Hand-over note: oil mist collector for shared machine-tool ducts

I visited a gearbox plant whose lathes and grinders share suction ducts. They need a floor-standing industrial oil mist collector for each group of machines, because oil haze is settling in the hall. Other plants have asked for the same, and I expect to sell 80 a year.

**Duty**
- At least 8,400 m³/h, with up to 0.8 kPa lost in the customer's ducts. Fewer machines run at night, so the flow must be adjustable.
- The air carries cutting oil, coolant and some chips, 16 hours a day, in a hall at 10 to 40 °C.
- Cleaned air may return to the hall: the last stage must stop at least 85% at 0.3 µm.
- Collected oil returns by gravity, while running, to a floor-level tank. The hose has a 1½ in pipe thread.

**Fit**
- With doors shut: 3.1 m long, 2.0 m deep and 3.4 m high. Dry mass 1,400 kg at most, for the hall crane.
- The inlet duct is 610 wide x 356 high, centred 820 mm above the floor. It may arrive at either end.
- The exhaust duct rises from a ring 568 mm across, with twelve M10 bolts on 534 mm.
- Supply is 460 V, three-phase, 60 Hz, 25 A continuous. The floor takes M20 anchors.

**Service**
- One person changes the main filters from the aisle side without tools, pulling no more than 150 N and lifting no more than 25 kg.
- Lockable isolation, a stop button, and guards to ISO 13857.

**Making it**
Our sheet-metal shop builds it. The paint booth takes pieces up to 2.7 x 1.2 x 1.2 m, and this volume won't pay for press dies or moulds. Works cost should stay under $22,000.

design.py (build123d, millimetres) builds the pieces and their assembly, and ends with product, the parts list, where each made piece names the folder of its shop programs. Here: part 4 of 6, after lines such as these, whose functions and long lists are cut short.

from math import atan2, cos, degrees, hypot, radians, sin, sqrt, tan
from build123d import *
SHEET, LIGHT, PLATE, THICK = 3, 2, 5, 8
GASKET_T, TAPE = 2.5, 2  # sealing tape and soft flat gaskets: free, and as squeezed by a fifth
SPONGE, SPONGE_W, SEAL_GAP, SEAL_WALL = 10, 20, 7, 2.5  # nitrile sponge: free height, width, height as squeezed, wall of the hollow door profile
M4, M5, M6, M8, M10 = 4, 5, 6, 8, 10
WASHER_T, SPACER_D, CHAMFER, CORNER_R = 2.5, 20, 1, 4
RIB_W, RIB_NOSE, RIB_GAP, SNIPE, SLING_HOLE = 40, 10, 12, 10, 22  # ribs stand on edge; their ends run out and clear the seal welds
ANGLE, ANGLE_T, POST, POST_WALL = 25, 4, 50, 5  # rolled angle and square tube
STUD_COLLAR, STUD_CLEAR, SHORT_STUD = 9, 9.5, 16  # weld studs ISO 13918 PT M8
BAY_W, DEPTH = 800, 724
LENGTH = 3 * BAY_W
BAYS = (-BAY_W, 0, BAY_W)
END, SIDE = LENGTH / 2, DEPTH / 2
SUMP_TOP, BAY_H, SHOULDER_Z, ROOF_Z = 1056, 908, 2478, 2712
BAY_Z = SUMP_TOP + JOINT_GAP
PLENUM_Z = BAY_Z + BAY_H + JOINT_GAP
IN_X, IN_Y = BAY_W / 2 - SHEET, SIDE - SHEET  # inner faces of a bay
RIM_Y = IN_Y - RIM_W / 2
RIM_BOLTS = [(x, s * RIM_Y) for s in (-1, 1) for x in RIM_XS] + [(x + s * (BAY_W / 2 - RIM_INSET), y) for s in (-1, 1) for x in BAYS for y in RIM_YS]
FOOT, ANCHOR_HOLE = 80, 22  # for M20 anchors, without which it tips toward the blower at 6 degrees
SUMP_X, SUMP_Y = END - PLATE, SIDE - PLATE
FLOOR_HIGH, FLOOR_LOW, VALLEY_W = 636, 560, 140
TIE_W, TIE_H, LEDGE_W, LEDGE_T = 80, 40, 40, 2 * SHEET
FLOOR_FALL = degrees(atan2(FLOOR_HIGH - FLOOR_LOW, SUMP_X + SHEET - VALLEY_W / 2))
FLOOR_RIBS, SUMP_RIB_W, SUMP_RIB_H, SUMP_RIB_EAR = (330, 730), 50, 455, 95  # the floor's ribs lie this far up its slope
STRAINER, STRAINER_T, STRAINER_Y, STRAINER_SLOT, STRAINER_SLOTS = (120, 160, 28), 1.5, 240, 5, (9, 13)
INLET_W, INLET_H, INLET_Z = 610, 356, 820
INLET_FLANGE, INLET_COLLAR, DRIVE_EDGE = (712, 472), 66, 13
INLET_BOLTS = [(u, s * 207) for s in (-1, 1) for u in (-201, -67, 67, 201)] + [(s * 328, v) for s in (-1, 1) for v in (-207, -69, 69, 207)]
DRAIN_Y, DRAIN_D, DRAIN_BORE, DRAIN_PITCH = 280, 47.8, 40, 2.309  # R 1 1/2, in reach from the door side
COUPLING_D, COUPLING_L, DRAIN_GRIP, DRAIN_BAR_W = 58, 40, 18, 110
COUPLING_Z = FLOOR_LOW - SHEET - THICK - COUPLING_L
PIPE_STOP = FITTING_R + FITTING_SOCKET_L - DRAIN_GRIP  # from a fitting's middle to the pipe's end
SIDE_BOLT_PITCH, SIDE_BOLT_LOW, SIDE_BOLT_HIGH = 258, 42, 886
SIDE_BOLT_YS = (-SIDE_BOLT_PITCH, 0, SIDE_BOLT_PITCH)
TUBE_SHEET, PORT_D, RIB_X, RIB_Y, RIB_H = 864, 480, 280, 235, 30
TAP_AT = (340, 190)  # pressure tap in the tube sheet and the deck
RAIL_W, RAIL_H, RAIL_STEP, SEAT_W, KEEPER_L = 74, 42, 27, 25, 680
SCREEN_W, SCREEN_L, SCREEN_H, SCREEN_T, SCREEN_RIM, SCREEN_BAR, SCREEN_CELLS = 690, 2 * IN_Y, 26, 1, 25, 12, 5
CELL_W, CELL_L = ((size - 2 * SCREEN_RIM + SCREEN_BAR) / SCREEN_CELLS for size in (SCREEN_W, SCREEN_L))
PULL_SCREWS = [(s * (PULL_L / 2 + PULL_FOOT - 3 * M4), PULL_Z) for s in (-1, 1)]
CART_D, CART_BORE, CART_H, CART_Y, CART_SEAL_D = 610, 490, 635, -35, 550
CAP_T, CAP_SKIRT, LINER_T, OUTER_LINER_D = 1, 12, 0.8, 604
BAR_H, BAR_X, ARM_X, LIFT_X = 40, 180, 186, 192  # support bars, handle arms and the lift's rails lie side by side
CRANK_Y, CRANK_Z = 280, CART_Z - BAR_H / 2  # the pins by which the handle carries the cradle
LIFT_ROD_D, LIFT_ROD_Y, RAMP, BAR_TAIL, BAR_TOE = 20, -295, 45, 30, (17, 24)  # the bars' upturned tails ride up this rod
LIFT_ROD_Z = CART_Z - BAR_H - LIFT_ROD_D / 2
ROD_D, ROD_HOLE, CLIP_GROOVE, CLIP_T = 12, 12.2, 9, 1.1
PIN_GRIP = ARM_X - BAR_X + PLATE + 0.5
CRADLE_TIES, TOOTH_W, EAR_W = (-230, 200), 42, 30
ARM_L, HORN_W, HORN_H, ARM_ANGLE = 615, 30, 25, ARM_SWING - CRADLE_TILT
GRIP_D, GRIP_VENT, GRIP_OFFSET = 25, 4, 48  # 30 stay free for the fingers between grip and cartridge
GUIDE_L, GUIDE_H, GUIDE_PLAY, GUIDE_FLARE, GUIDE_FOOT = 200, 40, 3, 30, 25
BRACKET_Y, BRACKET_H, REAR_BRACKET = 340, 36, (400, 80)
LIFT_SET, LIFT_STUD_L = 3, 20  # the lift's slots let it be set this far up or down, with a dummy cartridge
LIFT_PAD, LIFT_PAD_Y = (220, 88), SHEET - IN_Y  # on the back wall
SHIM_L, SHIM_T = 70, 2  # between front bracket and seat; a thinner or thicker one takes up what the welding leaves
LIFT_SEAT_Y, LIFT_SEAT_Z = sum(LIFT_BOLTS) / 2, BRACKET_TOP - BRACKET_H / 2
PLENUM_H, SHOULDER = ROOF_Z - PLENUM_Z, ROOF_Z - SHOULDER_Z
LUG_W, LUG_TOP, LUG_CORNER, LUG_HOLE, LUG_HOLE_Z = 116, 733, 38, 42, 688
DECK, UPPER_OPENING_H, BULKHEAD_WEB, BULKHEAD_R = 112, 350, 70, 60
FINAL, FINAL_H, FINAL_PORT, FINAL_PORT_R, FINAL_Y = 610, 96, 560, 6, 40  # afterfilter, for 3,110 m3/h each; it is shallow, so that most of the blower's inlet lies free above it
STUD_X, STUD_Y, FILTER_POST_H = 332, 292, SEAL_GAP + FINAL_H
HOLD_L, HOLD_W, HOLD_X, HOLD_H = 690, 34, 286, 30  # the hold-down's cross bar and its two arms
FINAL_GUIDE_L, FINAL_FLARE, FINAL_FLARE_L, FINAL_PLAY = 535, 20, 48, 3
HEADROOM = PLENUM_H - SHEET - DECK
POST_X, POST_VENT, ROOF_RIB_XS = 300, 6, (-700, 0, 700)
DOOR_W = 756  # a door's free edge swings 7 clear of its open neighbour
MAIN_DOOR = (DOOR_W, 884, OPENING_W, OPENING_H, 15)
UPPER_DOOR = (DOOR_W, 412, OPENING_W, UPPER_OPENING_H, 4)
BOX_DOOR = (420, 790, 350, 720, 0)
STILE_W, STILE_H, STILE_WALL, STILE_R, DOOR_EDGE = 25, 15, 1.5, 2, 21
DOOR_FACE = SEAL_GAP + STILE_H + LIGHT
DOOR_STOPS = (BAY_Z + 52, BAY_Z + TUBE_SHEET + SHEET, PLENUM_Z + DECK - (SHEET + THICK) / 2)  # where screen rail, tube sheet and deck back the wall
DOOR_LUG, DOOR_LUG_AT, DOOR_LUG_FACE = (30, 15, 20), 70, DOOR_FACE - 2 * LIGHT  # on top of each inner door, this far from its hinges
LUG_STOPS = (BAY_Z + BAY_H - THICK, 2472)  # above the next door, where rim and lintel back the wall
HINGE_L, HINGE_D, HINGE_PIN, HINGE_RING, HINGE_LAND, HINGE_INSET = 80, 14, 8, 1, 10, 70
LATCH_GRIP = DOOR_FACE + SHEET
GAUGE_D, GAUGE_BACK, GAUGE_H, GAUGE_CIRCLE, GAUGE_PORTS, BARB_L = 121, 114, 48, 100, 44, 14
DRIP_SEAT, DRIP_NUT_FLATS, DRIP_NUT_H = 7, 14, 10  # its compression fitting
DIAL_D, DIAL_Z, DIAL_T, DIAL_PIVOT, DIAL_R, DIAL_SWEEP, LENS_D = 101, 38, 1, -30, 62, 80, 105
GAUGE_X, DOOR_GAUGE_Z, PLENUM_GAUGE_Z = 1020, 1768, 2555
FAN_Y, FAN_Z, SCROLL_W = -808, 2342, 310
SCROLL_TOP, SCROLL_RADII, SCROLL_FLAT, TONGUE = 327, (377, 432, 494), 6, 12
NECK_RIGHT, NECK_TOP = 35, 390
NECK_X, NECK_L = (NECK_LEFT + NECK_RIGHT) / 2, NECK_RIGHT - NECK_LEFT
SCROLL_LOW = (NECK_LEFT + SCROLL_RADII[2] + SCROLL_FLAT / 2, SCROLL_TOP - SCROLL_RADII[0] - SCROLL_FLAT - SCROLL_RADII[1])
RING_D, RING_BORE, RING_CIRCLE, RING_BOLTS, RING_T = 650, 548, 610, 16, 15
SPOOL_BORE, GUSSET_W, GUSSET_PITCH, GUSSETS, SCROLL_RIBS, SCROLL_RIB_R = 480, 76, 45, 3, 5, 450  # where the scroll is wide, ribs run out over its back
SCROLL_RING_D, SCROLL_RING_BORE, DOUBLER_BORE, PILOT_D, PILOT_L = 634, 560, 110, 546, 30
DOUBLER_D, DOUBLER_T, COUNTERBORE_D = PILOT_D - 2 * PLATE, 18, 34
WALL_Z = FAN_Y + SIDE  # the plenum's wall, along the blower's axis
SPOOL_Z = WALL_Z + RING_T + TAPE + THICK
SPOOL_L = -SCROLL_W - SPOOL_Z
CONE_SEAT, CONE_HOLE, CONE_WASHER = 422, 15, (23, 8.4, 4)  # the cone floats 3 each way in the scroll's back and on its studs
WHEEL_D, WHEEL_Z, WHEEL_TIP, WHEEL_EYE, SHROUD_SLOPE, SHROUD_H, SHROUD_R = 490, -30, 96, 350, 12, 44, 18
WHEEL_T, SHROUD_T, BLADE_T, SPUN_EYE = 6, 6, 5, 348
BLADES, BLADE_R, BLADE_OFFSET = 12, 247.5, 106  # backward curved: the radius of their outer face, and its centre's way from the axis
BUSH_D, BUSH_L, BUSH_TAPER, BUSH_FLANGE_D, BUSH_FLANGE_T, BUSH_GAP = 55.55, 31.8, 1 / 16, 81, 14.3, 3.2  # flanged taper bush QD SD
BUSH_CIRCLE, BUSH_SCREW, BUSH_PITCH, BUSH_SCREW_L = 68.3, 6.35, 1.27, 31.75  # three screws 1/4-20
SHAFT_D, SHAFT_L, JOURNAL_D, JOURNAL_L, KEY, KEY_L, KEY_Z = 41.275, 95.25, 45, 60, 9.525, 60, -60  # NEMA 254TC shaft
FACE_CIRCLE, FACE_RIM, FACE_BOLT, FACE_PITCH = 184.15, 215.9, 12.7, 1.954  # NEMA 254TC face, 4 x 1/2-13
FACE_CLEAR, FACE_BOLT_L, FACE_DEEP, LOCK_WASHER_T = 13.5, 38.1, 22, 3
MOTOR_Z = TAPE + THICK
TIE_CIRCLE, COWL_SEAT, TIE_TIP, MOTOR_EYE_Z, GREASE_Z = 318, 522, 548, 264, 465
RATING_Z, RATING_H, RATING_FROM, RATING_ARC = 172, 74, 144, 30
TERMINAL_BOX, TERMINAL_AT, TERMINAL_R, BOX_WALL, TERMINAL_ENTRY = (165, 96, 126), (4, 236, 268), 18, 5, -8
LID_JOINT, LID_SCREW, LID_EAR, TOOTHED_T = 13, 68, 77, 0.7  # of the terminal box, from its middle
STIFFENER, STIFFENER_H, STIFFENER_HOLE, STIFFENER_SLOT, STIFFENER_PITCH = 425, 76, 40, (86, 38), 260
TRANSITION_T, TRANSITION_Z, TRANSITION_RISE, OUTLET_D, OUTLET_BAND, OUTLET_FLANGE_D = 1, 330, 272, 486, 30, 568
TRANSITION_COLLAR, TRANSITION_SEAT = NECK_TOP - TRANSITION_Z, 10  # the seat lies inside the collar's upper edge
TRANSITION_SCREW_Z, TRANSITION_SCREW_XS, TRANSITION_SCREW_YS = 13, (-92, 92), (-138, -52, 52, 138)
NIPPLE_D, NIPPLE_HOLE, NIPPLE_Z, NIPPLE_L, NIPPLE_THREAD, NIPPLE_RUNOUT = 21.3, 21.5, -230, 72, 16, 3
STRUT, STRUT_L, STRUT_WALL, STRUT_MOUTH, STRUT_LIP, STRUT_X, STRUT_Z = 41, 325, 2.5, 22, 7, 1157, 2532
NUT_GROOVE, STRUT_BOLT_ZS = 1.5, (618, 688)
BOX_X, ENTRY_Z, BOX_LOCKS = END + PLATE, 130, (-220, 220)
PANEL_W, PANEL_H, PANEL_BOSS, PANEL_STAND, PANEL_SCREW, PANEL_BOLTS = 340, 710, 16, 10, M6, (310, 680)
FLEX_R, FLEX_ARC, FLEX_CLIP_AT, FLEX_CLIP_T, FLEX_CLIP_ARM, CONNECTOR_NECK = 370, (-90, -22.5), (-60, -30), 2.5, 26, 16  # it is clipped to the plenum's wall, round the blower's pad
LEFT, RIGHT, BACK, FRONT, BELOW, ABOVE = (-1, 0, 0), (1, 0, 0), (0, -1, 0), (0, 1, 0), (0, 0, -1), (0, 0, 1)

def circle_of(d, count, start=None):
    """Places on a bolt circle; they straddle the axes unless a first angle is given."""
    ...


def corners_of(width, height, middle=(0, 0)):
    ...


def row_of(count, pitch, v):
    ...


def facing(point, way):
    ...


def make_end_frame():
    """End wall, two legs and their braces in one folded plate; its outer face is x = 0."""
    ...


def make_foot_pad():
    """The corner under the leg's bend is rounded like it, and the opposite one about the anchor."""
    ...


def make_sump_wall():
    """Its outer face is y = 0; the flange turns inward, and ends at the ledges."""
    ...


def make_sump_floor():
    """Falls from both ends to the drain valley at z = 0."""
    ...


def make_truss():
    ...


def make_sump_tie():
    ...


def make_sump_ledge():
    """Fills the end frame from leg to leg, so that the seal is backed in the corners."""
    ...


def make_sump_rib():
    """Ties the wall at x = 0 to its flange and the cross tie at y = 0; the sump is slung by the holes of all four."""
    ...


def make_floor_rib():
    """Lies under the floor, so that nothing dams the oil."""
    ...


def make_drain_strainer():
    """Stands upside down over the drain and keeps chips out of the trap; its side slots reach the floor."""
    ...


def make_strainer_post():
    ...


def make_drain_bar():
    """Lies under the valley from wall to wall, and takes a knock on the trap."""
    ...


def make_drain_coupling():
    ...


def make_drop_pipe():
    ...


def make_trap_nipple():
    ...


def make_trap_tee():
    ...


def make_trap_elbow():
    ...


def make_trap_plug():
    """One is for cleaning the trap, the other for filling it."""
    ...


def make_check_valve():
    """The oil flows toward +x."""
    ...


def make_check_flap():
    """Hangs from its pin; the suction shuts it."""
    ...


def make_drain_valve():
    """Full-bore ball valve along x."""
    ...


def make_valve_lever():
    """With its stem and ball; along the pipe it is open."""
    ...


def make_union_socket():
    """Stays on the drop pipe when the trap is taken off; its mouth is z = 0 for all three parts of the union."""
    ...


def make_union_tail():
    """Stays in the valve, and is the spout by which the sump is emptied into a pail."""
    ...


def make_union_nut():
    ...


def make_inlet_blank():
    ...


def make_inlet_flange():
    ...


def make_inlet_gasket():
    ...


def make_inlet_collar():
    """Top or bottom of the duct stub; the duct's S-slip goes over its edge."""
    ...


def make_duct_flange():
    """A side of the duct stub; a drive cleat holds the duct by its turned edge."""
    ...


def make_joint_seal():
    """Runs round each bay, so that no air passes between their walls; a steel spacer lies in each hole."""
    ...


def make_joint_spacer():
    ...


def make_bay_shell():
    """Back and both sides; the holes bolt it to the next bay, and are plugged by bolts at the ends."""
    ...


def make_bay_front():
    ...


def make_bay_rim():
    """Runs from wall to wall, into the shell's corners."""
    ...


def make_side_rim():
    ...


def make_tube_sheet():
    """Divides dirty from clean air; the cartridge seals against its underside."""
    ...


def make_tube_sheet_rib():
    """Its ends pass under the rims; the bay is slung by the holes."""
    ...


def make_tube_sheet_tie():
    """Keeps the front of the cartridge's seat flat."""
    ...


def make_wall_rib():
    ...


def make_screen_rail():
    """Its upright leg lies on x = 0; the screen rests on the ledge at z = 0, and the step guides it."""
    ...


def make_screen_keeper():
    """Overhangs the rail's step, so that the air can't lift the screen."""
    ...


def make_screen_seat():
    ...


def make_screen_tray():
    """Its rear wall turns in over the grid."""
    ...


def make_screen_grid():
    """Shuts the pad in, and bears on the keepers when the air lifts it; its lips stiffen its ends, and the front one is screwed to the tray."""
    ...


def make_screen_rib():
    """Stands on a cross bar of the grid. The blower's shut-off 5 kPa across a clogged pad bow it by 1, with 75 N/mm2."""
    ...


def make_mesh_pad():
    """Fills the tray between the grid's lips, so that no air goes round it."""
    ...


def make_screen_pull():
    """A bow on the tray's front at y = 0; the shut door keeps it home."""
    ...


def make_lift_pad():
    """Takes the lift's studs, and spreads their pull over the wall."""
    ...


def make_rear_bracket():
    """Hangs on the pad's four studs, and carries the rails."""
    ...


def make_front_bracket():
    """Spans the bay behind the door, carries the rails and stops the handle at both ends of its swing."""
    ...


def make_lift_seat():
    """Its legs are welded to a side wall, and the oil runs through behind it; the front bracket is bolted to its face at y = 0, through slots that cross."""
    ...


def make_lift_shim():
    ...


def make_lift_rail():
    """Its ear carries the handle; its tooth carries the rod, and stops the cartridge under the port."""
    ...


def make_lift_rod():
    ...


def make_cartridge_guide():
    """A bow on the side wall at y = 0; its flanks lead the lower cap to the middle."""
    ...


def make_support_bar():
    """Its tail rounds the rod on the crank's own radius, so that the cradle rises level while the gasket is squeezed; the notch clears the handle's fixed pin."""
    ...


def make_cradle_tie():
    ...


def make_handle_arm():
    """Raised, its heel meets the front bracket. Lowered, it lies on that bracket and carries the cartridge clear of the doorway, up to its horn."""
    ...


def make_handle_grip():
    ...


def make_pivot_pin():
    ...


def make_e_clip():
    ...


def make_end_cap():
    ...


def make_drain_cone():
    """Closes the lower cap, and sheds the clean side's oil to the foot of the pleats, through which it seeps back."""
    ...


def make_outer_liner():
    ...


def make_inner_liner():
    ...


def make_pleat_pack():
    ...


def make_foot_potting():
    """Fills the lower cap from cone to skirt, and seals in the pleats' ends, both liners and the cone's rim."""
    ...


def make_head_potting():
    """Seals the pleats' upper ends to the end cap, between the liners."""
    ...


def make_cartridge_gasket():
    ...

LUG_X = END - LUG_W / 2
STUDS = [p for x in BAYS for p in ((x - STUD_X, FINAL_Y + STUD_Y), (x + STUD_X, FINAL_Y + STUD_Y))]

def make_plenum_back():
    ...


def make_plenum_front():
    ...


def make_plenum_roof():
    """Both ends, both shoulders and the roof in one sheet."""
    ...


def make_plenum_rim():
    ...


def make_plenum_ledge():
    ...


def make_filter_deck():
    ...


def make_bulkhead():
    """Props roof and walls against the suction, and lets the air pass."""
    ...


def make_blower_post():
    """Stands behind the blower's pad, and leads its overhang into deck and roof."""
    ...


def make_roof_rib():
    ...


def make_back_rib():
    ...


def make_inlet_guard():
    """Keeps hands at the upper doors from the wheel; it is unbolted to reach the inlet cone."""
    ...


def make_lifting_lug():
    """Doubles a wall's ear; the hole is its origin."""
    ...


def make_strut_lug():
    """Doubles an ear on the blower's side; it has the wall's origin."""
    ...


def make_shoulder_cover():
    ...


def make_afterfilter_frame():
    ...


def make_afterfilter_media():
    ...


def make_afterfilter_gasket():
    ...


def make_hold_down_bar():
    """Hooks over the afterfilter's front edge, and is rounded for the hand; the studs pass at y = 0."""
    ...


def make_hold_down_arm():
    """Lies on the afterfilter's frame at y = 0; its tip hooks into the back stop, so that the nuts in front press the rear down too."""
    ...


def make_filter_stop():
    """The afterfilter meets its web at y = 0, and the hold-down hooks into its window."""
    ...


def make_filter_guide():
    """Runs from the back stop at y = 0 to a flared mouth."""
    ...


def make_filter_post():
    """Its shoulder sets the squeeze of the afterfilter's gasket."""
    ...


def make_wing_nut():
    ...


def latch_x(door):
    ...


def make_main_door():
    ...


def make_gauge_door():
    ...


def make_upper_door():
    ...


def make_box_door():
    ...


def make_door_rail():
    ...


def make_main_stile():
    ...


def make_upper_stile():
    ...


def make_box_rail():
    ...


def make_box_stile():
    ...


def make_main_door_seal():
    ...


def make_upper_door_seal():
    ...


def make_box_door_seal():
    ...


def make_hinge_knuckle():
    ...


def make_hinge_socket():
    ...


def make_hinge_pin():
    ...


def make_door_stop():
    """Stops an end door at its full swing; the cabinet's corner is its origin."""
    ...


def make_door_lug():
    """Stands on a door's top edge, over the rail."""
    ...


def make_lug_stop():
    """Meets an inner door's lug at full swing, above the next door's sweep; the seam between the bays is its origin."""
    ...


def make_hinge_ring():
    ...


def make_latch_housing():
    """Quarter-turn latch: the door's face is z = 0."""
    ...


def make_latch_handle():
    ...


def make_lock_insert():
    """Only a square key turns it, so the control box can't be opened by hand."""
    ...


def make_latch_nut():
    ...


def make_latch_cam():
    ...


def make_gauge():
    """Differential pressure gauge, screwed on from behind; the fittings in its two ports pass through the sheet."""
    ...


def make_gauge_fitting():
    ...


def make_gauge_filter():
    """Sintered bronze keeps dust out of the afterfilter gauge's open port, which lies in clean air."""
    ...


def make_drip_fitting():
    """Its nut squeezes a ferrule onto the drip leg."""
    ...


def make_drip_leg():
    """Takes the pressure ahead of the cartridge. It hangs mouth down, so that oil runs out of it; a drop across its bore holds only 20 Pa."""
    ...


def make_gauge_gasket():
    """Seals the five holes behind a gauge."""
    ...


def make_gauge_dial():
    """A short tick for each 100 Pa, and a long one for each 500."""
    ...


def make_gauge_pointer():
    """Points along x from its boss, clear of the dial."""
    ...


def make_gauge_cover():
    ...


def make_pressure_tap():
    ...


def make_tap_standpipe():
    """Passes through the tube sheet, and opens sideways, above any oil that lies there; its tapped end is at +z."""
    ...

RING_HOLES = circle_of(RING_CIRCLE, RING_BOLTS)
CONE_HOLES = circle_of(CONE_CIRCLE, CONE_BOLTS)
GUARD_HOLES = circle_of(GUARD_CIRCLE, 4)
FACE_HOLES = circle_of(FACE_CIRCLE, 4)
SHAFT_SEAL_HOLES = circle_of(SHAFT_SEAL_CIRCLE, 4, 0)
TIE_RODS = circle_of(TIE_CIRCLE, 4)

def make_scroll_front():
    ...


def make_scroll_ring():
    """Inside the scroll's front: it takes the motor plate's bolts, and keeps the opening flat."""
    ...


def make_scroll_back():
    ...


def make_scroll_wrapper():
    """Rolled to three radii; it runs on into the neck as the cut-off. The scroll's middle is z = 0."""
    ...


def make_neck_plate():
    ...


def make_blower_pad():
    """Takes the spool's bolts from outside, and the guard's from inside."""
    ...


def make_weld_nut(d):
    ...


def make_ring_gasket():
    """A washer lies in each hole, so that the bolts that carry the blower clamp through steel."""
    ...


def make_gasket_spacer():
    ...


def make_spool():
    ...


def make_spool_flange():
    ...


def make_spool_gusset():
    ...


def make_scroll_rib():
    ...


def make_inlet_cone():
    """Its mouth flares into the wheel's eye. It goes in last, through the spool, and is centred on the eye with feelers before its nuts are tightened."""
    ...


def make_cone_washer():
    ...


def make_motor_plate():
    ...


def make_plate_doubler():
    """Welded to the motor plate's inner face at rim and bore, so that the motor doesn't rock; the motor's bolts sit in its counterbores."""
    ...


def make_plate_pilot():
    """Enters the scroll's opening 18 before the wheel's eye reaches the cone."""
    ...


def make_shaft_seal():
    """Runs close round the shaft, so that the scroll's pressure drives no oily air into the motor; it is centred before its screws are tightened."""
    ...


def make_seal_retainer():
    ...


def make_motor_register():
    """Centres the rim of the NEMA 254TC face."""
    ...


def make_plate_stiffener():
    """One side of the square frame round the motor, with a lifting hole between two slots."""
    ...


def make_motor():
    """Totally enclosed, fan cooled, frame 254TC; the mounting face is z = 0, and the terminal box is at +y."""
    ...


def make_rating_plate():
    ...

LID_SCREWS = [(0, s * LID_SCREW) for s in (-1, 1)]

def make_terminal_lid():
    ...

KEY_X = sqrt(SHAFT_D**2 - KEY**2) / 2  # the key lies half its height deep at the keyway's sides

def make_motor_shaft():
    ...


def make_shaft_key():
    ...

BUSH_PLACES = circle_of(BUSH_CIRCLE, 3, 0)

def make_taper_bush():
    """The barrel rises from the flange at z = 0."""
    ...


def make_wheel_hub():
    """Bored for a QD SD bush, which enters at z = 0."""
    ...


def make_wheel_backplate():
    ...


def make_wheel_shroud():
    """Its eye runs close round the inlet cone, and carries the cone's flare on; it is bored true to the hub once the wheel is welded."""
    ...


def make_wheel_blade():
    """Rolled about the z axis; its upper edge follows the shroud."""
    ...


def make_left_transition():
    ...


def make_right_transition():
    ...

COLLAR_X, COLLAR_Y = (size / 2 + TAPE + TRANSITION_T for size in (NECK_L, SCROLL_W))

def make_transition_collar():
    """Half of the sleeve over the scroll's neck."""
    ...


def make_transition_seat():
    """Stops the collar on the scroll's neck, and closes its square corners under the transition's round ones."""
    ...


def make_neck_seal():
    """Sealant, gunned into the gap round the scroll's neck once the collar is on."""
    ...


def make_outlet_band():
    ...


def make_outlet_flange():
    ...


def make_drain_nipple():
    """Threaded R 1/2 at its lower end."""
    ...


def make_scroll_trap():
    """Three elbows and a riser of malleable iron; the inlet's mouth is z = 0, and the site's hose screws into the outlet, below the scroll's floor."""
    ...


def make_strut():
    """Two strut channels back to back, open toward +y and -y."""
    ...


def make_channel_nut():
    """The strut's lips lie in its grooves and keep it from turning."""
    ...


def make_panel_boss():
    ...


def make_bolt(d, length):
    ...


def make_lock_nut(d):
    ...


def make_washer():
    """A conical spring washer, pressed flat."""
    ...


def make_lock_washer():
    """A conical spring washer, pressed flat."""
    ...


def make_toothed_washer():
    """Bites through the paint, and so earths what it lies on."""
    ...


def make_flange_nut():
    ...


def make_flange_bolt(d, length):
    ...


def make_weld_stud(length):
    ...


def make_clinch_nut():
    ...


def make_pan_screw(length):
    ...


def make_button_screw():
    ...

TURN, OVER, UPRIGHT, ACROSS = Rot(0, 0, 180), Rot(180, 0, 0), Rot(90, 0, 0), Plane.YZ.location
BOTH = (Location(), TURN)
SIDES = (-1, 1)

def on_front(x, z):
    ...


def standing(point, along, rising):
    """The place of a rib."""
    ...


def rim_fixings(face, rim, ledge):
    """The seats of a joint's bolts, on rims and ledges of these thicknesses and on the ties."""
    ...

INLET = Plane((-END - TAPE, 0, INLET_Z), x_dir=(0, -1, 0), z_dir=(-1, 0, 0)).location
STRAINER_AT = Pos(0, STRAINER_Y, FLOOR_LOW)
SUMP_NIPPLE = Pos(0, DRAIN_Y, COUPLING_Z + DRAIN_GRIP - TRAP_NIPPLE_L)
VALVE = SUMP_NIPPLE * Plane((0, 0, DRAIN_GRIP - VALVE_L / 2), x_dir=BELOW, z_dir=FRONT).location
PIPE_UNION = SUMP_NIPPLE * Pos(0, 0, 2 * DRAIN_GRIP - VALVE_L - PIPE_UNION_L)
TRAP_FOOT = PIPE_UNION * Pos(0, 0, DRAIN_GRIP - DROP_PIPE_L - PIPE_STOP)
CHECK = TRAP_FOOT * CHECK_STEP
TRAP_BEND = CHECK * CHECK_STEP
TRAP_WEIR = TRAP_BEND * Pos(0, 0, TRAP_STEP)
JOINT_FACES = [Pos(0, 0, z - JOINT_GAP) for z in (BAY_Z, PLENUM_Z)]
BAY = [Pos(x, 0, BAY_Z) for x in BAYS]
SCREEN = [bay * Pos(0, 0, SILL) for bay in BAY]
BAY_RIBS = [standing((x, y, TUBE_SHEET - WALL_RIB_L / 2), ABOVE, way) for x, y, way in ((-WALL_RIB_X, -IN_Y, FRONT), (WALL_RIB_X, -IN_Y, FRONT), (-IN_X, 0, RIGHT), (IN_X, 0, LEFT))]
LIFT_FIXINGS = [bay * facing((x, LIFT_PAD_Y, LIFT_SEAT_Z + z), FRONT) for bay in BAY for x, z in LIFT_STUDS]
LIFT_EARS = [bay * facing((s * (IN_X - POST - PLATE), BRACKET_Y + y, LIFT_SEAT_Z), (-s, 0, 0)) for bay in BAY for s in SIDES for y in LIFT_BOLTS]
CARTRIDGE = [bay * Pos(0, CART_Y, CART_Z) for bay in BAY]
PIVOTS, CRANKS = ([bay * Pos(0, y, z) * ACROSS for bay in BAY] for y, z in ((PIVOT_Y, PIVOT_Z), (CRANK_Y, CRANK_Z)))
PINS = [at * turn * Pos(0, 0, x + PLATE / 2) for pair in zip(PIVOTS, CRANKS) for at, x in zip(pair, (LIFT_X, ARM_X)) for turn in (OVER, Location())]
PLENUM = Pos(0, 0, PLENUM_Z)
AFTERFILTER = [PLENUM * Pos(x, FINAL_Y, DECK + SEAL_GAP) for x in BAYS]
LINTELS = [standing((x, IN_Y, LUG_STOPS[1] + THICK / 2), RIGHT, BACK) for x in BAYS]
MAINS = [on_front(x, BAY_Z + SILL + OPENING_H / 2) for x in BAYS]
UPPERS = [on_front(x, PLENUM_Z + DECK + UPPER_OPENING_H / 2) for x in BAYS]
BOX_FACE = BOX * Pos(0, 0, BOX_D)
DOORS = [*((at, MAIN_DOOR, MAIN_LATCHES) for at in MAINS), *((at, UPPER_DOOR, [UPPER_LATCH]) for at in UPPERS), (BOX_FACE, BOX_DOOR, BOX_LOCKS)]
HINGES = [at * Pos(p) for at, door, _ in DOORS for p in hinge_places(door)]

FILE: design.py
DOOR_LUGS = [at * Pos(DOOR_LUG_AT - (DOOR_W + HINGE_D) / 2, door[1] / 2 - door[4], DOOR_LUG_FACE - DOOR_LUG[1] / 2) * Rot(-90, 0, 0) for at, door, _ in DOORS[:2] + DOORS[3:5]]
LATCHES = [at * Pos(latch_x(door), v, DOOR_FACE) for at, door, latches in DOORS for v in latches]
HAND_LATCHES, KEY_LATCHES = LATCHES[:-len(BOX_LOCKS)], LATCHES[-len(BOX_LOCKS):]
GAUGES = [on_front(GAUGE_X, z) * Pos(0, 0, face + TAPE) for z, face in ((DOOR_GAUGE_Z, DOOR_FACE), (PLENUM_GAUGE_Z, 0))]
HOSE_PORTS, OPEN_PORTS = ([at * Pos(0, s * side * GAUGE_PORTS / 2) * OVER for at, s in zip(GAUGES, SIDES)] for side in SIDES)
TAP_BOSSES = [*(bay * Pos(*TAP_AT, TUBE_SHEET) * OVER for bay in BAY), Pos(BAYS[2], 0, 0) * PLENUM * Pos(*TAP_AT, DECK)]
TAPS = [at * Pos(0, 0, PANEL_STAND) for at in TAP_BOSSES]
SIDE_BOLTS = [(y, BAY_Z + z, grip) for z, grip in ((SIDE_BOLT_LOW, 2 * SHEET), (SIDE_BOLT_HIGH, SHEET)) for y in SIDE_BOLT_YS]
FAN = Pos(0, FAN_Y, FAN_Z) * UPRIGHT
SPOOL_STAYS = [FAN * Rot(0, 0, k * GUSSET_PITCH) * standing((SPOOL_BORE / 2 + SHEET, 0, SPOOL_Z + SPOOL_L / 2), ABOVE, RIGHT) for k in range(GUSSETS + SCROLL_RIBS)]
MOTOR_FACE = FAN * Pos(0, 0, MOTOR_Z)
TERMINALS = MOTOR_FACE * Pos(TERMINAL_AT)
LID_FIXINGS = [TERMINALS * facing((x, LID_JOINT + SHEET, z), FRONT) for x, z in LID_SCREWS]
FLEX_CLIPS = [FAN * Rot(0, 0, angle) * Pos(FLEX_R, 0, WALL_Z) for angle in FLEX_CLIP_AT]
CONE_FIXINGS = [FAN * Pos(*p, -SCROLL_W) * OVER for p in CONE_HOLES]
GUARD_FACE = FAN * Pos(0, 0, WALL_Z - SHEET - PLATE)
WHEEL = FAN * Pos(0, 0, WHEEL_Z) * OVER
HUB = FAN * Pos(0, 0, WHEEL_Z + WHEEL_T - BUSH_L)
OUTLET = Pos(NECK_X, FAN_Y + SCROLL_W / 2, FAN_Z + TRANSITION_Z)
TRANSITIONS = [OUTLET * turn * Pos(0, 0, TRANSITION_COLLAR + LIGHT) for turn in BOTH]
OUTLET_RING = TRANSITIONS[0] * Pos(0, 0, TRANSITION_RISE)
COLLAR_SCREWS = [(OUTLET * turn * facing((*p, TRANSITION_SCREW_Z), way), wall + TAPE + TRANSITION_T) for turn, side in zip(BOTH, (PLATE, THICK)) for points, way, wall in (
    ([(u, -COLLAR_Y) for u in TRANSITION_SCREW_XS], BACK, side), ([(-COLLAR_X, v) for v in TRANSITION_SCREW_YS], LEFT, SHEET)) for p in points]
NIPPLE = Pos(SCROLL_LOW[0], FAN_Y - NIPPLE_Z, FAN_Z + SCROLL_LOW[1] + SHEET - NIPPLE_L)
SCROLL_TRAP = NIPPLE * Pos(0, 0, 12)
STRUT_BOLTS = [facing((s * STRUT_X, -SIDE, PLENUM_Z + z), FRONT) * Rot(0, 0, 90) for z in STRUT_BOLT_ZS for s in SIDES]


def rails(door, middle=()):
    return [Pos(0, k * (door[3] + STILE_W) / 2, SEAL_GAP + STILE_H / 2) for k in (*SIDES, *middle)]


def stiles(door):
    return [Pos(s * (door[2] + STILE_W) / 2, 0, SEAL_GAP + STILE_H / 2) * Rot(0, 0, 90) for s in SIDES]

def placed(piece, places):
    return [place * piece for place in places]


if __name__ == "__main__":
    seal_seat = Pos(0, 0, SEAL_GAP)
    assembly = Compound(children=[
        *placed(make_end_frame(), [turn * Pos(-END, 0, 0) for turn in BOTH]),  # End frame
        *placed(make_foot_pad(), [Pos(p) * Rot(0, 0, turn) for p, turn in zip(corners_of(LENGTH - FOOT, DEPTH - FOOT), (0, 90, 270, 180))]),  # Foot pad
        *placed(make_sump_wall(), [turn * Pos(0, -SUMP_Y, SUMP_TOP) for turn in BOTH]),  # Sump wall
        Pos(0, 0, FLOOR_LOW) * make_sump_floor(),  # Sump floor-1
        Pos(0, -SUMP_Y, 0) * UPRIGHT * make_truss(),  # Truss-1
        *placed(make_sump_tie(), [Pos(s * BAY_W / 2, 0, SUMP_TOP) * OVER for s in SIDES]),  # Sump tie
        *placed(make_sump_ledge(), [turn * Pos(-SUMP_X, 0, SUMP_TOP) for turn in BOTH]),  # Sump ledge
        *placed(make_sump_rib(), [turn * Pos(s * BAY_W / 2, SHEET - SUMP_Y, SUMP_TOP - SHEET) * ACROSS for turn in BOTH for s in SIDES]),  # Sump rib
        *placed(make_floor_rib(), [turn * Pos(VALLEY_W / 2, SUMP_Y - SHEET - RIB_GAP, FLOOR_LOW) * Rot(0, -FLOOR_FALL, 0) * Pos(u, 0, -SHEET - ANGLE) * UPRIGHT for turn in BOTH for u in FLOOR_RIBS]),  # Floor rib
        STRAINER_AT * make_strainer_post(),  # Strainer post-1
        STRAINER_AT * Pos(0, 0, STRAINER[2]) * OVER * make_drain_strainer(),  # Drain strainer-1
        Pos(0, 0, COUPLING_Z + COUPLING_L) * make_drain_bar(),  # Drain bar-1
        Pos(0, DRAIN_Y, COUPLING_Z) * make_drain_coupling(),  # Drain coupling-1
        TRAP_FOOT * Pos(0, 0, PIPE_STOP) * make_drop_pipe(),  # Drop pipe-1
        *placed(make_trap_tee(), [TRAP_FOOT, TRAP_WEIR * Rot(0, 90, 0)]),  # Trap tee
        TRAP_BEND * make_trap_elbow(),  # Trap elbow-1
        *placed(make_trap_nipple(), [at * Pos(0, 0, PIPE_STOP) for at in (TRAP_FOOT * ACROSS, TRAP_BEND * TURN * ACROSS, TRAP_BEND)] + [SUMP_NIPPLE]),  # Trap nipple
        CHECK * make_check_valve(),  # Check valve-1
        CHECK * make_check_flap(),  # Check flap-1
        *placed(make_trap_plug(), [at * Pos(0, 0, PIPE_STOP) for at in (TRAP_FOOT * TURN * ACROSS, TRAP_WEIR)]),  # Trap plug
        VALVE * make_drain_valve(),  # Drain valve-1
        VALVE * make_valve_lever(),  # Valve lever-1
        PIPE_UNION * make_union_tail(),  # Union tail-1
        PIPE_UNION * make_union_nut(),  # Union nut-1
        PIPE_UNION * make_union_socket(),  # Union socket-1
        *placed(make_inlet_gasket(), [turn * INLET * Pos(0, 0, -TAPE) for turn in BOTH]),  # Inlet gasket
        INLET * make_inlet_flange(),  # Inlet flange-1
        *placed(make_inlet_collar(), [INLET * turn * Pos(0, -INLET_H / 2, SHEET + INLET_COLLAR / 2) * UPRIGHT for turn in BOTH]),  # Inlet collar
        *placed(make_duct_flange(), [INLET * turn * Pos(INLET_W / 2, 0, SHEET) for turn in BOTH]),  # Duct flange
        TURN * INLET * make_inlet_blank(),  # Inlet blank-1
        *placed(make_bolt(M8, 20), [turn * INLET * Pos(*p, SHEET) for turn in BOTH for p in INLET_BOLTS]),  # Inlet bolt
        *placed(make_weld_nut(M8), [turn * INLET * Pos(*p, -TAPE - PLATE) * OVER for turn in BOTH for p in INLET_BOLTS]),  # Inlet nut
        *placed(make_joint_seal(), JOINT_FACES),  # Joint seal
        *placed(make_joint_spacer(), [at * Pos(p) for at in JOINT_FACES for p in RIM_BOLTS]),  # Joint spacer
        *placed(make_flange_bolt(M8, 20), rim_fixings(JOINT_FACES[0] * OVER, SHEET, LEDGE_T) + rim_fixings(PLENUM, PLATE, PLATE)),  # Rim bolt

        *placed(make_bay_shell(), BAY),  # Bay shell
        *placed(make_bay_front(), [bay * Pos(0, SIDE, 0) * UPRIGHT for bay in BAY]),  # Bay front
        *placed(make_bay_rim(), [bay * turn * Pos(0, -RIM_Y, z) for bay in BAY for turn in BOTH for z in (0, BAY_H - THICK)]),  # Bay rim
        *placed(make_side_rim(), [bay * turn * Pos(-IN_X, 0, z) for bay in BAY for turn in BOTH for z in (0, BAY_H - THICK)]),  # Side rim
        *placed(make_tube_sheet(), [bay * Pos(0, 0, TUBE_SHEET) for bay in BAY]),  # Tube sheet
        *placed(make_tube_sheet_rib(), [bay * Pos(s * RIB_X, 0, TUBE_SHEET + SHEET) * ACROSS for bay in BAY for s in SIDES]),  # Tube sheet rib
        *placed(make_tube_sheet_tie(), [bay * Pos(0, RIB_Y, TUBE_SHEET + SHEET + RIB_H / 2) * UPRIGHT for bay in BAY]),  # Tube sheet tie
        *placed(make_wall_rib(), [bay * at for bay in BAY for at in BAY_RIBS] + LINTELS),  # Wall rib
        *placed(make_screen_rail(), [at * turn * Pos(-IN_X, 0, 0) for at in SCREEN for turn in BOTH]),  # Screen rail
        *placed(make_screen_keeper(), [at * turn * Pos(-SCREEN_W / 2, 0, RAIL_STEP) for at in SCREEN for turn in BOTH]),  # Screen keeper
        *placed(make_screen_seat(), [at * Pos(0, s * (IN_Y - SEAT_W / 2), -SHEET) for at in SCREEN for s in SIDES]),  # Screen seat
        *placed(make_button_screw(), [facing((s * END + (PLATE if s > 0 <= y else 0), y, z), (s, 0, 0)) for s in SIDES for y, z, _ in SIDE_BOLTS]),  # End bolt
        *placed(make_bolt(10, 25), [facing((s * (BAY_W / 2 + grip), y, z), (s, 0, 0)) for s in SIDES for y, z, grip in SIDE_BOLTS]),  # Bay bolt
        *placed(make_lock_nut(M10), [facing((s * (x - grip), y, z), (-s, 0, 0)) for x in (BAY_W / 2, END) for s in SIDES for y, z, grip in SIDE_BOLTS]),  # Bay nut
        *placed(make_screen_tray(), SCREEN),  # Screen tray
        *placed(make_mesh_pad(), [at * Pos(0, 0, SCREEN_T) for at in SCREEN]),  # Mesh pad
        *placed(make_screen_grid(), SCREEN),  # Screen grid
        *placed(make_screen_rib(), [at * standing((0, y, SCREEN_H), RIGHT, ABOVE) for at in SCREEN for y, _ in row_of(SCREEN_CELLS - 1, CELL_L, 0)]),  # Screen rib
        *placed(make_screen_pull(), [at * Pos(0, SCREEN_L / 2, 0) for at in SCREEN]),  # Screen pull
        *placed(make_clinch_nut(), [at * facing((x, SCREEN_L / 2 - SCREEN_T - SHEET, z), BACK) for at in SCREEN for x, z in PULL_SCREWS]),  # Clinch nut
        *placed(make_pan_screw(10), [at * facing((x, SCREEN_L / 2 + SHEET, z), FRONT) for at in SCREEN for x, z in PULL_SCREWS]),  # Pull screw

        *placed(make_lift_pad(), [bay * Pos(0, LIFT_PAD_Y, LIFT_SEAT_Z) * UPRIGHT for bay in BAY]),  # Lift pad
        *placed(make_rear_bracket(), [bay * Pos(0, LIFT_PAD_Y + PLATE, LIFT_SEAT_Z) * UPRIGHT for bay in BAY]),  # Rear bracket
        *placed(make_front_bracket(), [bay * Pos(0, BRACKET_Y, LIFT_SEAT_Z) for bay in BAY]),  # Front bracket
        *placed(make_lift_rail(), [bay * Pos(s * LIFT_X - PLATE / 2, 0, 0) * ACROSS for bay in BAY for s in SIDES]),  # Lift rail
        *placed(make_lift_rod(), [bay * Pos(0, LIFT_ROD_Y, LIFT_ROD_Z) * ACROSS for bay in BAY]),  # Lift rod
        *placed(make_cartridge_guide(), [at * turn * Pos(IN_X, 0, CAP_SKIRT - GUIDE_H) * Rot(0, 0, 90) for at in CARTRIDGE for turn in BOTH]),  # Cartridge guide
        *placed(make_lift_seat(), [bay * Pos(0, BRACKET_Y + LIFT_SEAT_Y, LIFT_SEAT_Z) * turn * Pos(POST - SHIM_T - IN_X, 0, 0) * Rot(0, 0, 90) for bay in BAY for turn in BOTH]),  # Lift seat
        *placed(make_lift_shim(), [bay * Pos(0, BRACKET_Y + LIFT_SEAT_Y, LIFT_SEAT_Z) * turn * Pos(POST - SHIM_T - IN_X, 0, 0) * ACROSS for bay in BAY for turn in BOTH]),  # Lift shim
        *placed(make_flange_bolt(M8, 25), LIFT_EARS),  # Lift bolt
        *placed(make_flange_nut(), [at * Pos(0, 0, -2 * PLATE - SHIM_T) * OVER for at in LIFT_EARS]),  # Lift nut
        *placed(make_weld_stud(LIFT_STUD_L), LIFT_FIXINGS),  # Lift stud
        *placed(make_flange_nut(), [at * Pos(0, 0, PLATE) for at in LIFT_FIXINGS]),  # Flange nut
        *placed(make_support_bar(), [at * Pos(0, 0, s * BAR_X - PLATE / 2) for at in CRANKS for s in SIDES]),  # Support bar
        *placed(make_cradle_tie(), [bay * Pos(0, y, CRANK_Z) * ACROSS for bay in BAY for y in CRADLE_TIES]),  # Cradle tie
        *placed(make_handle_arm(), [at * Pos(0, 0, s * ARM_X - PLATE / 2) for at in CRANKS for s in SIDES]),  # Handle arm
        *placed(make_handle_grip(), [at * Rot(0, 0, ARM_ANGLE) * Pos(ARM_L, -GRIP_OFFSET) for at in CRANKS]),  # Handle grip
        *placed(make_pivot_pin(), PINS),  # Pivot pin
        *placed(make_e_clip(), [at * Pos(0, 0, -PIN_GRIP - CLIP_T) * TURN for at in PINS]),  # E-clip

        *placed(make_end_cap(), CARTRIDGE),  # Drain cap
        *placed(make_foot_potting(), [at * Pos(0, 0, CAP_T) for at in CARTRIDGE]),  # Foot potting
        *placed(make_end_cap(), [at * Pos(0, 0, CART_H) * OVER for at in CARTRIDGE]),  # End cap
        *placed(make_head_potting(), [at * Pos(0, 0, CART_H - CAP_T) * OVER for at in CARTRIDGE]),  # Head potting
        *placed(make_drain_cone(), [at * Pos(0, 0, CAP_T) for at in CARTRIDGE]),  # Drain cone
        *placed(make_inner_liner(), [at * Pos(0, 0, CAP_T) for at in CARTRIDGE]),  # Inner liner
        *placed(make_pleat_pack(), [at * Pos(0, 0, CAP_T) for at in CARTRIDGE]),  # Pleat pack
        *placed(make_outer_liner(), [at * Pos(0, 0, CAP_T) for at in CARTRIDGE]),  # Outer liner
        *placed(make_cartridge_gasket(), [at * Pos(0, 0, CART_H) for at in CARTRIDGE]),  # Cartridge gasket

        PLENUM * Pos(0, -IN_Y, 0) * UPRIGHT * make_plenum_back(),  # Plenum back-1
        PLENUM * TURN * Pos(0, -IN_Y, 0) * UPRIGHT * make_plenum_front(),  # Plenum front-1
        PLENUM * make_plenum_roof(),  # Plenum roof-1
        *placed(make_plenum_rim(), [PLENUM * Pos(0, s * RIM_Y, 0) for s in SIDES]),  # Plenum rim
        *placed(make_sump_tie(), [PLENUM * Pos(s * BAY_W / 2, 0, 0) for s in SIDES]),  # Plenum tie
        *placed(make_plenum_ledge(), [PLENUM * turn * Pos(SHEET - END, 0, 0) for turn in BOTH]),  # Plenum ledge
        PLENUM * Pos(0, 0, DECK - SHEET) * make_filter_deck(),  # Filter deck-1
        *placed(make_bulkhead(), [PLENUM * Pos((s * BAY_W - SHEET) / 2, 0, DECK) * ACROSS for s in SIDES]),  # Bulkhead
        *placed(make_blower_post(), [PLENUM * Pos(s * POST_X, POST / 2 - IN_Y, DECK + HEADROOM / 2) * Rot(0, 0, 90) for s in SIDES]),  # Blower post
        *placed(make_back_rib(), [PLENUM * standing((s * BAY_W, -IN_Y, DECK + HEADROOM / 2), ABOVE, FRONT) for s in SIDES]),  # Back rib
        *placed(make_roof_rib(), [standing((x, 0, ROOF_Z - SHEET), FRONT, BELOW) for x in ROOF_RIB_XS]),  # Roof rib
        GUARD_FACE * make_inlet_guard(),  # Inlet guard-1
        *placed(make_flange_bolt(M8, 20), [GUARD_FACE * Pos(p) * OVER for p in GUARD_HOLES]),  # Guard bolt
        *placed(make_lifting_lug(), [PLENUM * turn * Pos(LUG_X, y, LUG_HOLE_Z) * UPRIGHT for turn, y in zip(BOTH, (IN_Y, PLATE - IN_Y))]),  # Lifting lug
        *placed(make_strut_lug(), [PLENUM * turn * Pos(0, y, 0) * UPRIGHT for turn, y in zip(BOTH, (PLATE - IN_Y, IN_Y))]),  # Strut lug
        *placed(make_shoulder_cover(), [turn * Pos(SHOULDER / 2 - END, 0, SHOULDER_Z + SHOULDER / 2) * Rot(0, -45, 0) for turn in BOTH]),  # Shoulder cover
        *placed(make_afterfilter_frame(), AFTERFILTER),  # Afterfilter frame
        *placed(make_afterfilter_media(), AFTERFILTER),  # Afterfilter media
        *placed(make_afterfilter_gasket(), [at * Pos(0, 0, -SPONGE) for at in AFTERFILTER]),  # Afterfilter gasket
        *placed(make_filter_post(), [PLENUM * Pos(*p, DECK) for p in STUDS]),  # Filter post
        *placed(make_filter_stop(), [at * Pos(s * HOLD_X, -FINAL / 2, -SEAL_GAP) * TURN for at in AFTERFILTER for s in SIDES]),  # Filter stop
        *placed(make_filter_guide(), [at * Pos(s * (FINAL + FINAL_PLAY) / 2, -FINAL / 2, GUIDE_H / 2 - SEAL_GAP) * Rot(0, 90 + s * 90, 0) for at in AFTERFILTER for s in SIDES]),  # Filter guide
        *placed(make_hold_down_bar(), [at * Pos(0, STUD_Y, FINAL_H) for at in AFTERFILTER]),  # Hold-down bar
        *placed(make_hold_down_arm(), [at * Pos(s * HOLD_X, 0, FINAL_H) * ACROSS for at in AFTERFILTER for s in SIDES]),  # Hold-down arm
        *placed(make_wing_nut(), [PLENUM * Pos(*p, DECK + FILTER_POST_H + SHEET) * Rot(0, 0, 90) for p in STUDS] + [STRAINER_AT * Pos(0, 0, STRAINER[2])]),  # Wing nut

        *placed(make_main_door(), MAINS[:2]),  # Main door
        MAINS[2] * make_gauge_door(),  # Gauge door-1
        *placed(make_upper_door(), UPPERS),  # Upper door
        BOX_FACE * make_box_door(),  # Box door-1
        *placed(make_door_rail(), [at * p for at in MAINS for p in rails(MAIN_DOOR, [0])] + [at * p for at in UPPERS for p in rails(UPPER_DOOR)]),  # Door rail
        *placed(make_main_stile(), [at * p for at in MAINS for p in stiles(MAIN_DOOR)]),  # Main stile
        *placed(make_upper_stile(), [at * p for at in UPPERS for p in stiles(UPPER_DOOR)]),  # Upper stile
        *placed(make_box_rail(), [BOX_FACE * p for p in rails(BOX_DOOR)]),  # Box rail
        *placed(make_box_stile(), [BOX_FACE * p for p in stiles(BOX_DOOR)]),  # Box stile
        *placed(make_main_door_seal(), [at * seal_seat for at in MAINS]),  # Main door seal
        *placed(make_upper_door_seal(), [at * seal_seat for at in UPPERS]),  # Upper door seal
        BOX_FACE * seal_seat * make_box_door_seal(),  # Box door seal-1
        *placed(make_door_stop(), [Pos(END, SIDE, z) for z in DOOR_STOPS]),  # Door stop
        *placed(make_door_lug(), DOOR_LUGS),  # Door lug
        *placed(make_lug_stop(), [Pos(s * BAY_W / 2, SIDE, z) for z in LUG_STOPS for s in SIDES]),  # Lug stop
        *placed(make_hinge_knuckle(), HINGES[:-2]),  # Hinge knuckle
        *placed(make_hinge_knuckle(), HINGES[-2:]),  # Box hinge knuckle
        *placed(make_hinge_pin(), HINGES),  # Hinge pin
        *placed(make_hinge_ring(), HINGES),  # Hinge ring
        *placed(make_hinge_socket(), HINGES[:-2]),  # Hinge socket
        *placed(make_hinge_socket(), HINGES[-2:]),  # Box hinge socket
        *placed(make_latch_housing(), HAND_LATCHES),  # Latch housing
        *placed(make_latch_handle(), HAND_LATCHES),  # Latch handle
        *placed(make_latch_housing(), KEY_LATCHES),  # Lock housing
        *placed(make_lock_insert(), KEY_LATCHES),  # Lock insert
        *placed(make_latch_nut(), [at * Pos(0, 0, -LIGHT) * OVER for at in LATCHES]),  # Latch nut
        *placed(make_latch_cam(), [at * Pos(0, 0, -LATCH_GRIP - PLATE) for at in LATCHES]),  # Latch cam
        *placed(make_flange_bolt(M6, 12), [at * Pos(0, 0, -LATCH_GRIP - PLATE) * OVER for at in LATCHES]),  # Cam screw
        *placed(make_gauge_gasket(), [at * Pos(0, 0, -TAPE) for at in GAUGES]),  # Gauge gasket
        *placed(make_gauge(), GAUGES),  # Gauge
        *placed(make_gauge_dial(), [at * Pos(0, 0, DIAL_Z) for at in GAUGES]),  # Gauge dial
        *placed(make_gauge_pointer(), [at * Pos(0, DIAL_PIVOT, DIAL_Z + DIAL_T) * Rot(0, 0, 90 + DIAL_SWEEP / 2) for at in GAUGES]),  # Gauge pointer
        *placed(make_gauge_cover(), [at * Pos(0, 0, GAUGE_H - SHEET) for at in GAUGES]),  # Gauge cover
        *placed(make_pan_screw(12), [at * Pos(*p, -TAPE - t) * OVER for at, t in zip(GAUGES, (LIGHT, SHEET)) for p in circle_of(GAUGE_CIRCLE, 3, 90)]),  # Gauge screw
        *placed(make_gauge_fitting(), HOSE_PORTS),  # Gauge fitting
        OPEN_PORTS[0] * make_drip_fitting(),  # Drip fitting-1
        OPEN_PORTS[0] * Pos(0, 0, DRIP_SEAT) * make_drip_leg(),  # Drip leg-1
        OPEN_PORTS[1] * make_gauge_filter(),  # Gauge filter-1
        *placed(make_tap_standpipe(), TAP_BOSSES[:3]),  # Tap standpipe
        TAP_BOSSES[3] * make_panel_boss(),  # Tap boss-1
        *placed(make_pressure_tap(), TAPS[2:]),  # Pressure tap
        *placed(make_bolt(6, 8), TAPS[:2]),  # Tap plug

        FAN * Pos(0, 0, WALL_Z) * make_blower_pad(),  # Blower pad-1
        *placed(make_ring_gasket(), [FAN * Pos(0, 0, WALL_Z + RING_T), FAN]),  # Ring gasket
        *placed(make_gasket_spacer(), [FAN * Pos(*p, z) for z in (WALL_Z + RING_T, 0) for p in RING_HOLES]),  # Gasket spacer
        FAN * Pos(0, 0, SPOOL_Z - THICK) * make_spool_flange(),  # Spool flange-1
        FAN * Pos(0, 0, SPOOL_Z) * make_spool(),  # Spool-1
        *placed(make_spool_gusset(), SPOOL_STAYS[:GUSSETS]),  # Spool gusset
        *placed(make_scroll_rib(), SPOOL_STAYS[GUSSETS:]),  # Scroll rib
        FAN * Pos(0, 0, -SCROLL_W) * make_scroll_back(),  # Scroll back-1
        FAN * Pos(0, 0, -SCROLL_W / 2) * make_scroll_wrapper(),  # Scroll wrapper-1
        FAN * Pos(NECK_RIGHT - SHEET, SCROLL_TOP, -SCROLL_W / 2) * ACROSS * make_neck_plate(),  # Neck plate-1
        FAN * Pos(0, 0, -PLATE) * make_scroll_front(),  # Scroll front-1
        FAN * Pos(0, 0, -PLATE - RING_T) * make_scroll_ring(),  # Scroll ring-1
        FAN * Pos(0, 0, -SCROLL_W - LIGHT) * make_inlet_cone(),  # Inlet cone-1
        *placed(make_weld_stud(SHORT_STUD), CONE_FIXINGS),  # Cone stud
        *placed(make_cone_washer(), [at * Pos(0, 0, LIGHT) for at in CONE_FIXINGS]),  # Cone washer
        *placed(make_flange_nut(), [at * Pos(0, 0, LIGHT + CONE_WASHER[2]) for at in CONE_FIXINGS]),  # Cone nut
        *placed(make_washer(), [FAN * Pos(*p, z) for z in (SPOOL_Z, MOTOR_Z) for p in RING_HOLES]),  # Washer
        *placed(make_bolt(10, 25), [FAN * Pos(*p, SPOOL_Z + WASHER_T) for p in RING_HOLES]),  # Spool bolt
        *placed(make_bolt(10, 30), [FAN * Pos(*p, MOTOR_Z + WASHER_T) for p in RING_HOLES]),  # Plate bolt
        FAN * Pos(0, 0, TAPE) * make_motor_plate(),  # Motor plate-1
        FAN * Pos(0, 0, TAPE - DOUBLER_T) * make_plate_doubler(),  # Plate doubler-1
        FAN * Pos(0, 0, TAPE - PILOT_L) * make_plate_pilot(),  # Plate pilot-1
        MOTOR_FACE * make_motor_register(),  # Motor register-1
        *placed(make_plate_stiffener(), [FAN * Rot(0, 0, 90 * k) * Pos(0, STIFFENER / 2, MOTOR_Z + STIFFENER_H / 2) * UPRIGHT for k in range(4)]),  # Plate stiffener
        MOTOR_FACE * make_motor(),  # Motor-1
        MOTOR_FACE * make_motor_shaft(),  # Motor shaft-1

        TERMINALS * make_terminal_lid(),  # Terminal lid-1
        *placed(make_toothed_washer(), LID_FIXINGS),  # Toothed washer
        *placed(make_bolt(M6, 12), [at * Pos(0, 0, TOOTHED_T) for at in LID_FIXINGS]),  # Lid screw
        MOTOR_FACE * Pos(0, 0, RATING_Z) * Rot(0, 0, RATING_FROM) * make_rating_plate(),  # Rating plate-1
        *placed(make_flange_nut(), [MOTOR_FACE * Pos(*p, COWL_SEAT) for p in TIE_RODS]),  # Cowl nut
        *placed(make_lock_washer(), [FAN * Pos(*p, TAPE - THICK) * OVER for p in FACE_HOLES]),  # Lock washer
        *placed(make_bolt(FACE_BOLT, FACE_BOLT_L), [FAN * Pos(*p, TAPE - THICK - LOCK_WASHER_T) * OVER for p in FACE_HOLES]),  # Motor bolt
        FAN * Pos(0, 0, TAPE - LIGHT) * make_shaft_seal(),  # Shaft seal-1
        FAN * Pos(0, 0, TAPE - LIGHT - SHEET) * make_seal_retainer(),  # Seal retainer-1
        *placed(make_bolt(M5, 12), [FAN * Pos(*p, TAPE - LIGHT - SHEET) * OVER for p in SHAFT_SEAL_HOLES]),  # Retainer screw
        FAN * Pos(KEY_X, 0, MOTOR_Z + KEY_Z) * make_shaft_key(),  # Shaft key-1
        HUB * Pos(0, 0, -BUSH_GAP) * make_taper_bush(),  # Taper bush-1
        *placed(make_bolt(BUSH_SCREW, BUSH_SCREW_L), [HUB * Pos(*p, -BUSH_GAP - BUSH_FLANGE_T) * OVER for p in BUSH_PLACES]),  # Bush screw
        HUB * make_wheel_hub(),  # Wheel hub-1
        WHEEL * Pos(0, 0, -WHEEL_T) * make_wheel_backplate(),  # Wheel backplate-1
        *placed(make_wheel_blade(), [WHEEL * Rot(0, 0, k * 360 / BLADES) * Pos(-BLADE_OFFSET, 0) for k in range(BLADES)]),  # Wheel blade
        WHEEL * Pos(0, 0, WHEEL_TIP) * make_wheel_shroud(),  # Wheel shroud-1
        OUTLET * make_neck_seal(),  # Neck seal-1
        *placed(make_transition_collar(), [OUTLET * turn for turn in BOTH]),  # Transition collar
        OUTLET * Pos(0, 0, TRANSITION_COLLAR) * make_transition_seat(),  # Transition seat-1
        *placed(make_left_transition(), TRANSITIONS),  # Left transition
        *placed(make_right_transition(), TRANSITIONS),  # Right transition
        OUTLET_RING * make_outlet_band(),  # Outlet band-1
        OUTLET_RING * Pos(0, 0, OUTLET_BAND) * make_outlet_flange(),  # Outlet flange-1
        *placed(make_bolt(M6, 25), [at * Pos(0, 0, -grip) * OVER for at, grip in COLLAR_SCREWS]),  # Collar screw
        *placed(make_lock_nut(M6), [at for at, _ in COLLAR_SCREWS]),  # Collar nut
        NIPPLE * make_drain_nipple(),  # Drain nipple-1
        SCROLL_TRAP * make_scroll_trap(),  # Scroll trap-1

        *placed(make_strut(), [Pos(s * STRUT_X, -SIDE - STRUT, STRUT_Z) for s in SIDES]),  # Strut
        *placed(make_channel_nut(), [at * Pos(0, 0, NUT_GROOVE - STRUT_LIP) * OVER for at in STRUT_BOLTS]),  # Channel nut
        *placed(make_bolt(10, 25), [at * Pos(0, 0, SHEET + PLATE) for at in STRUT_BOLTS]),  # Strut bolt
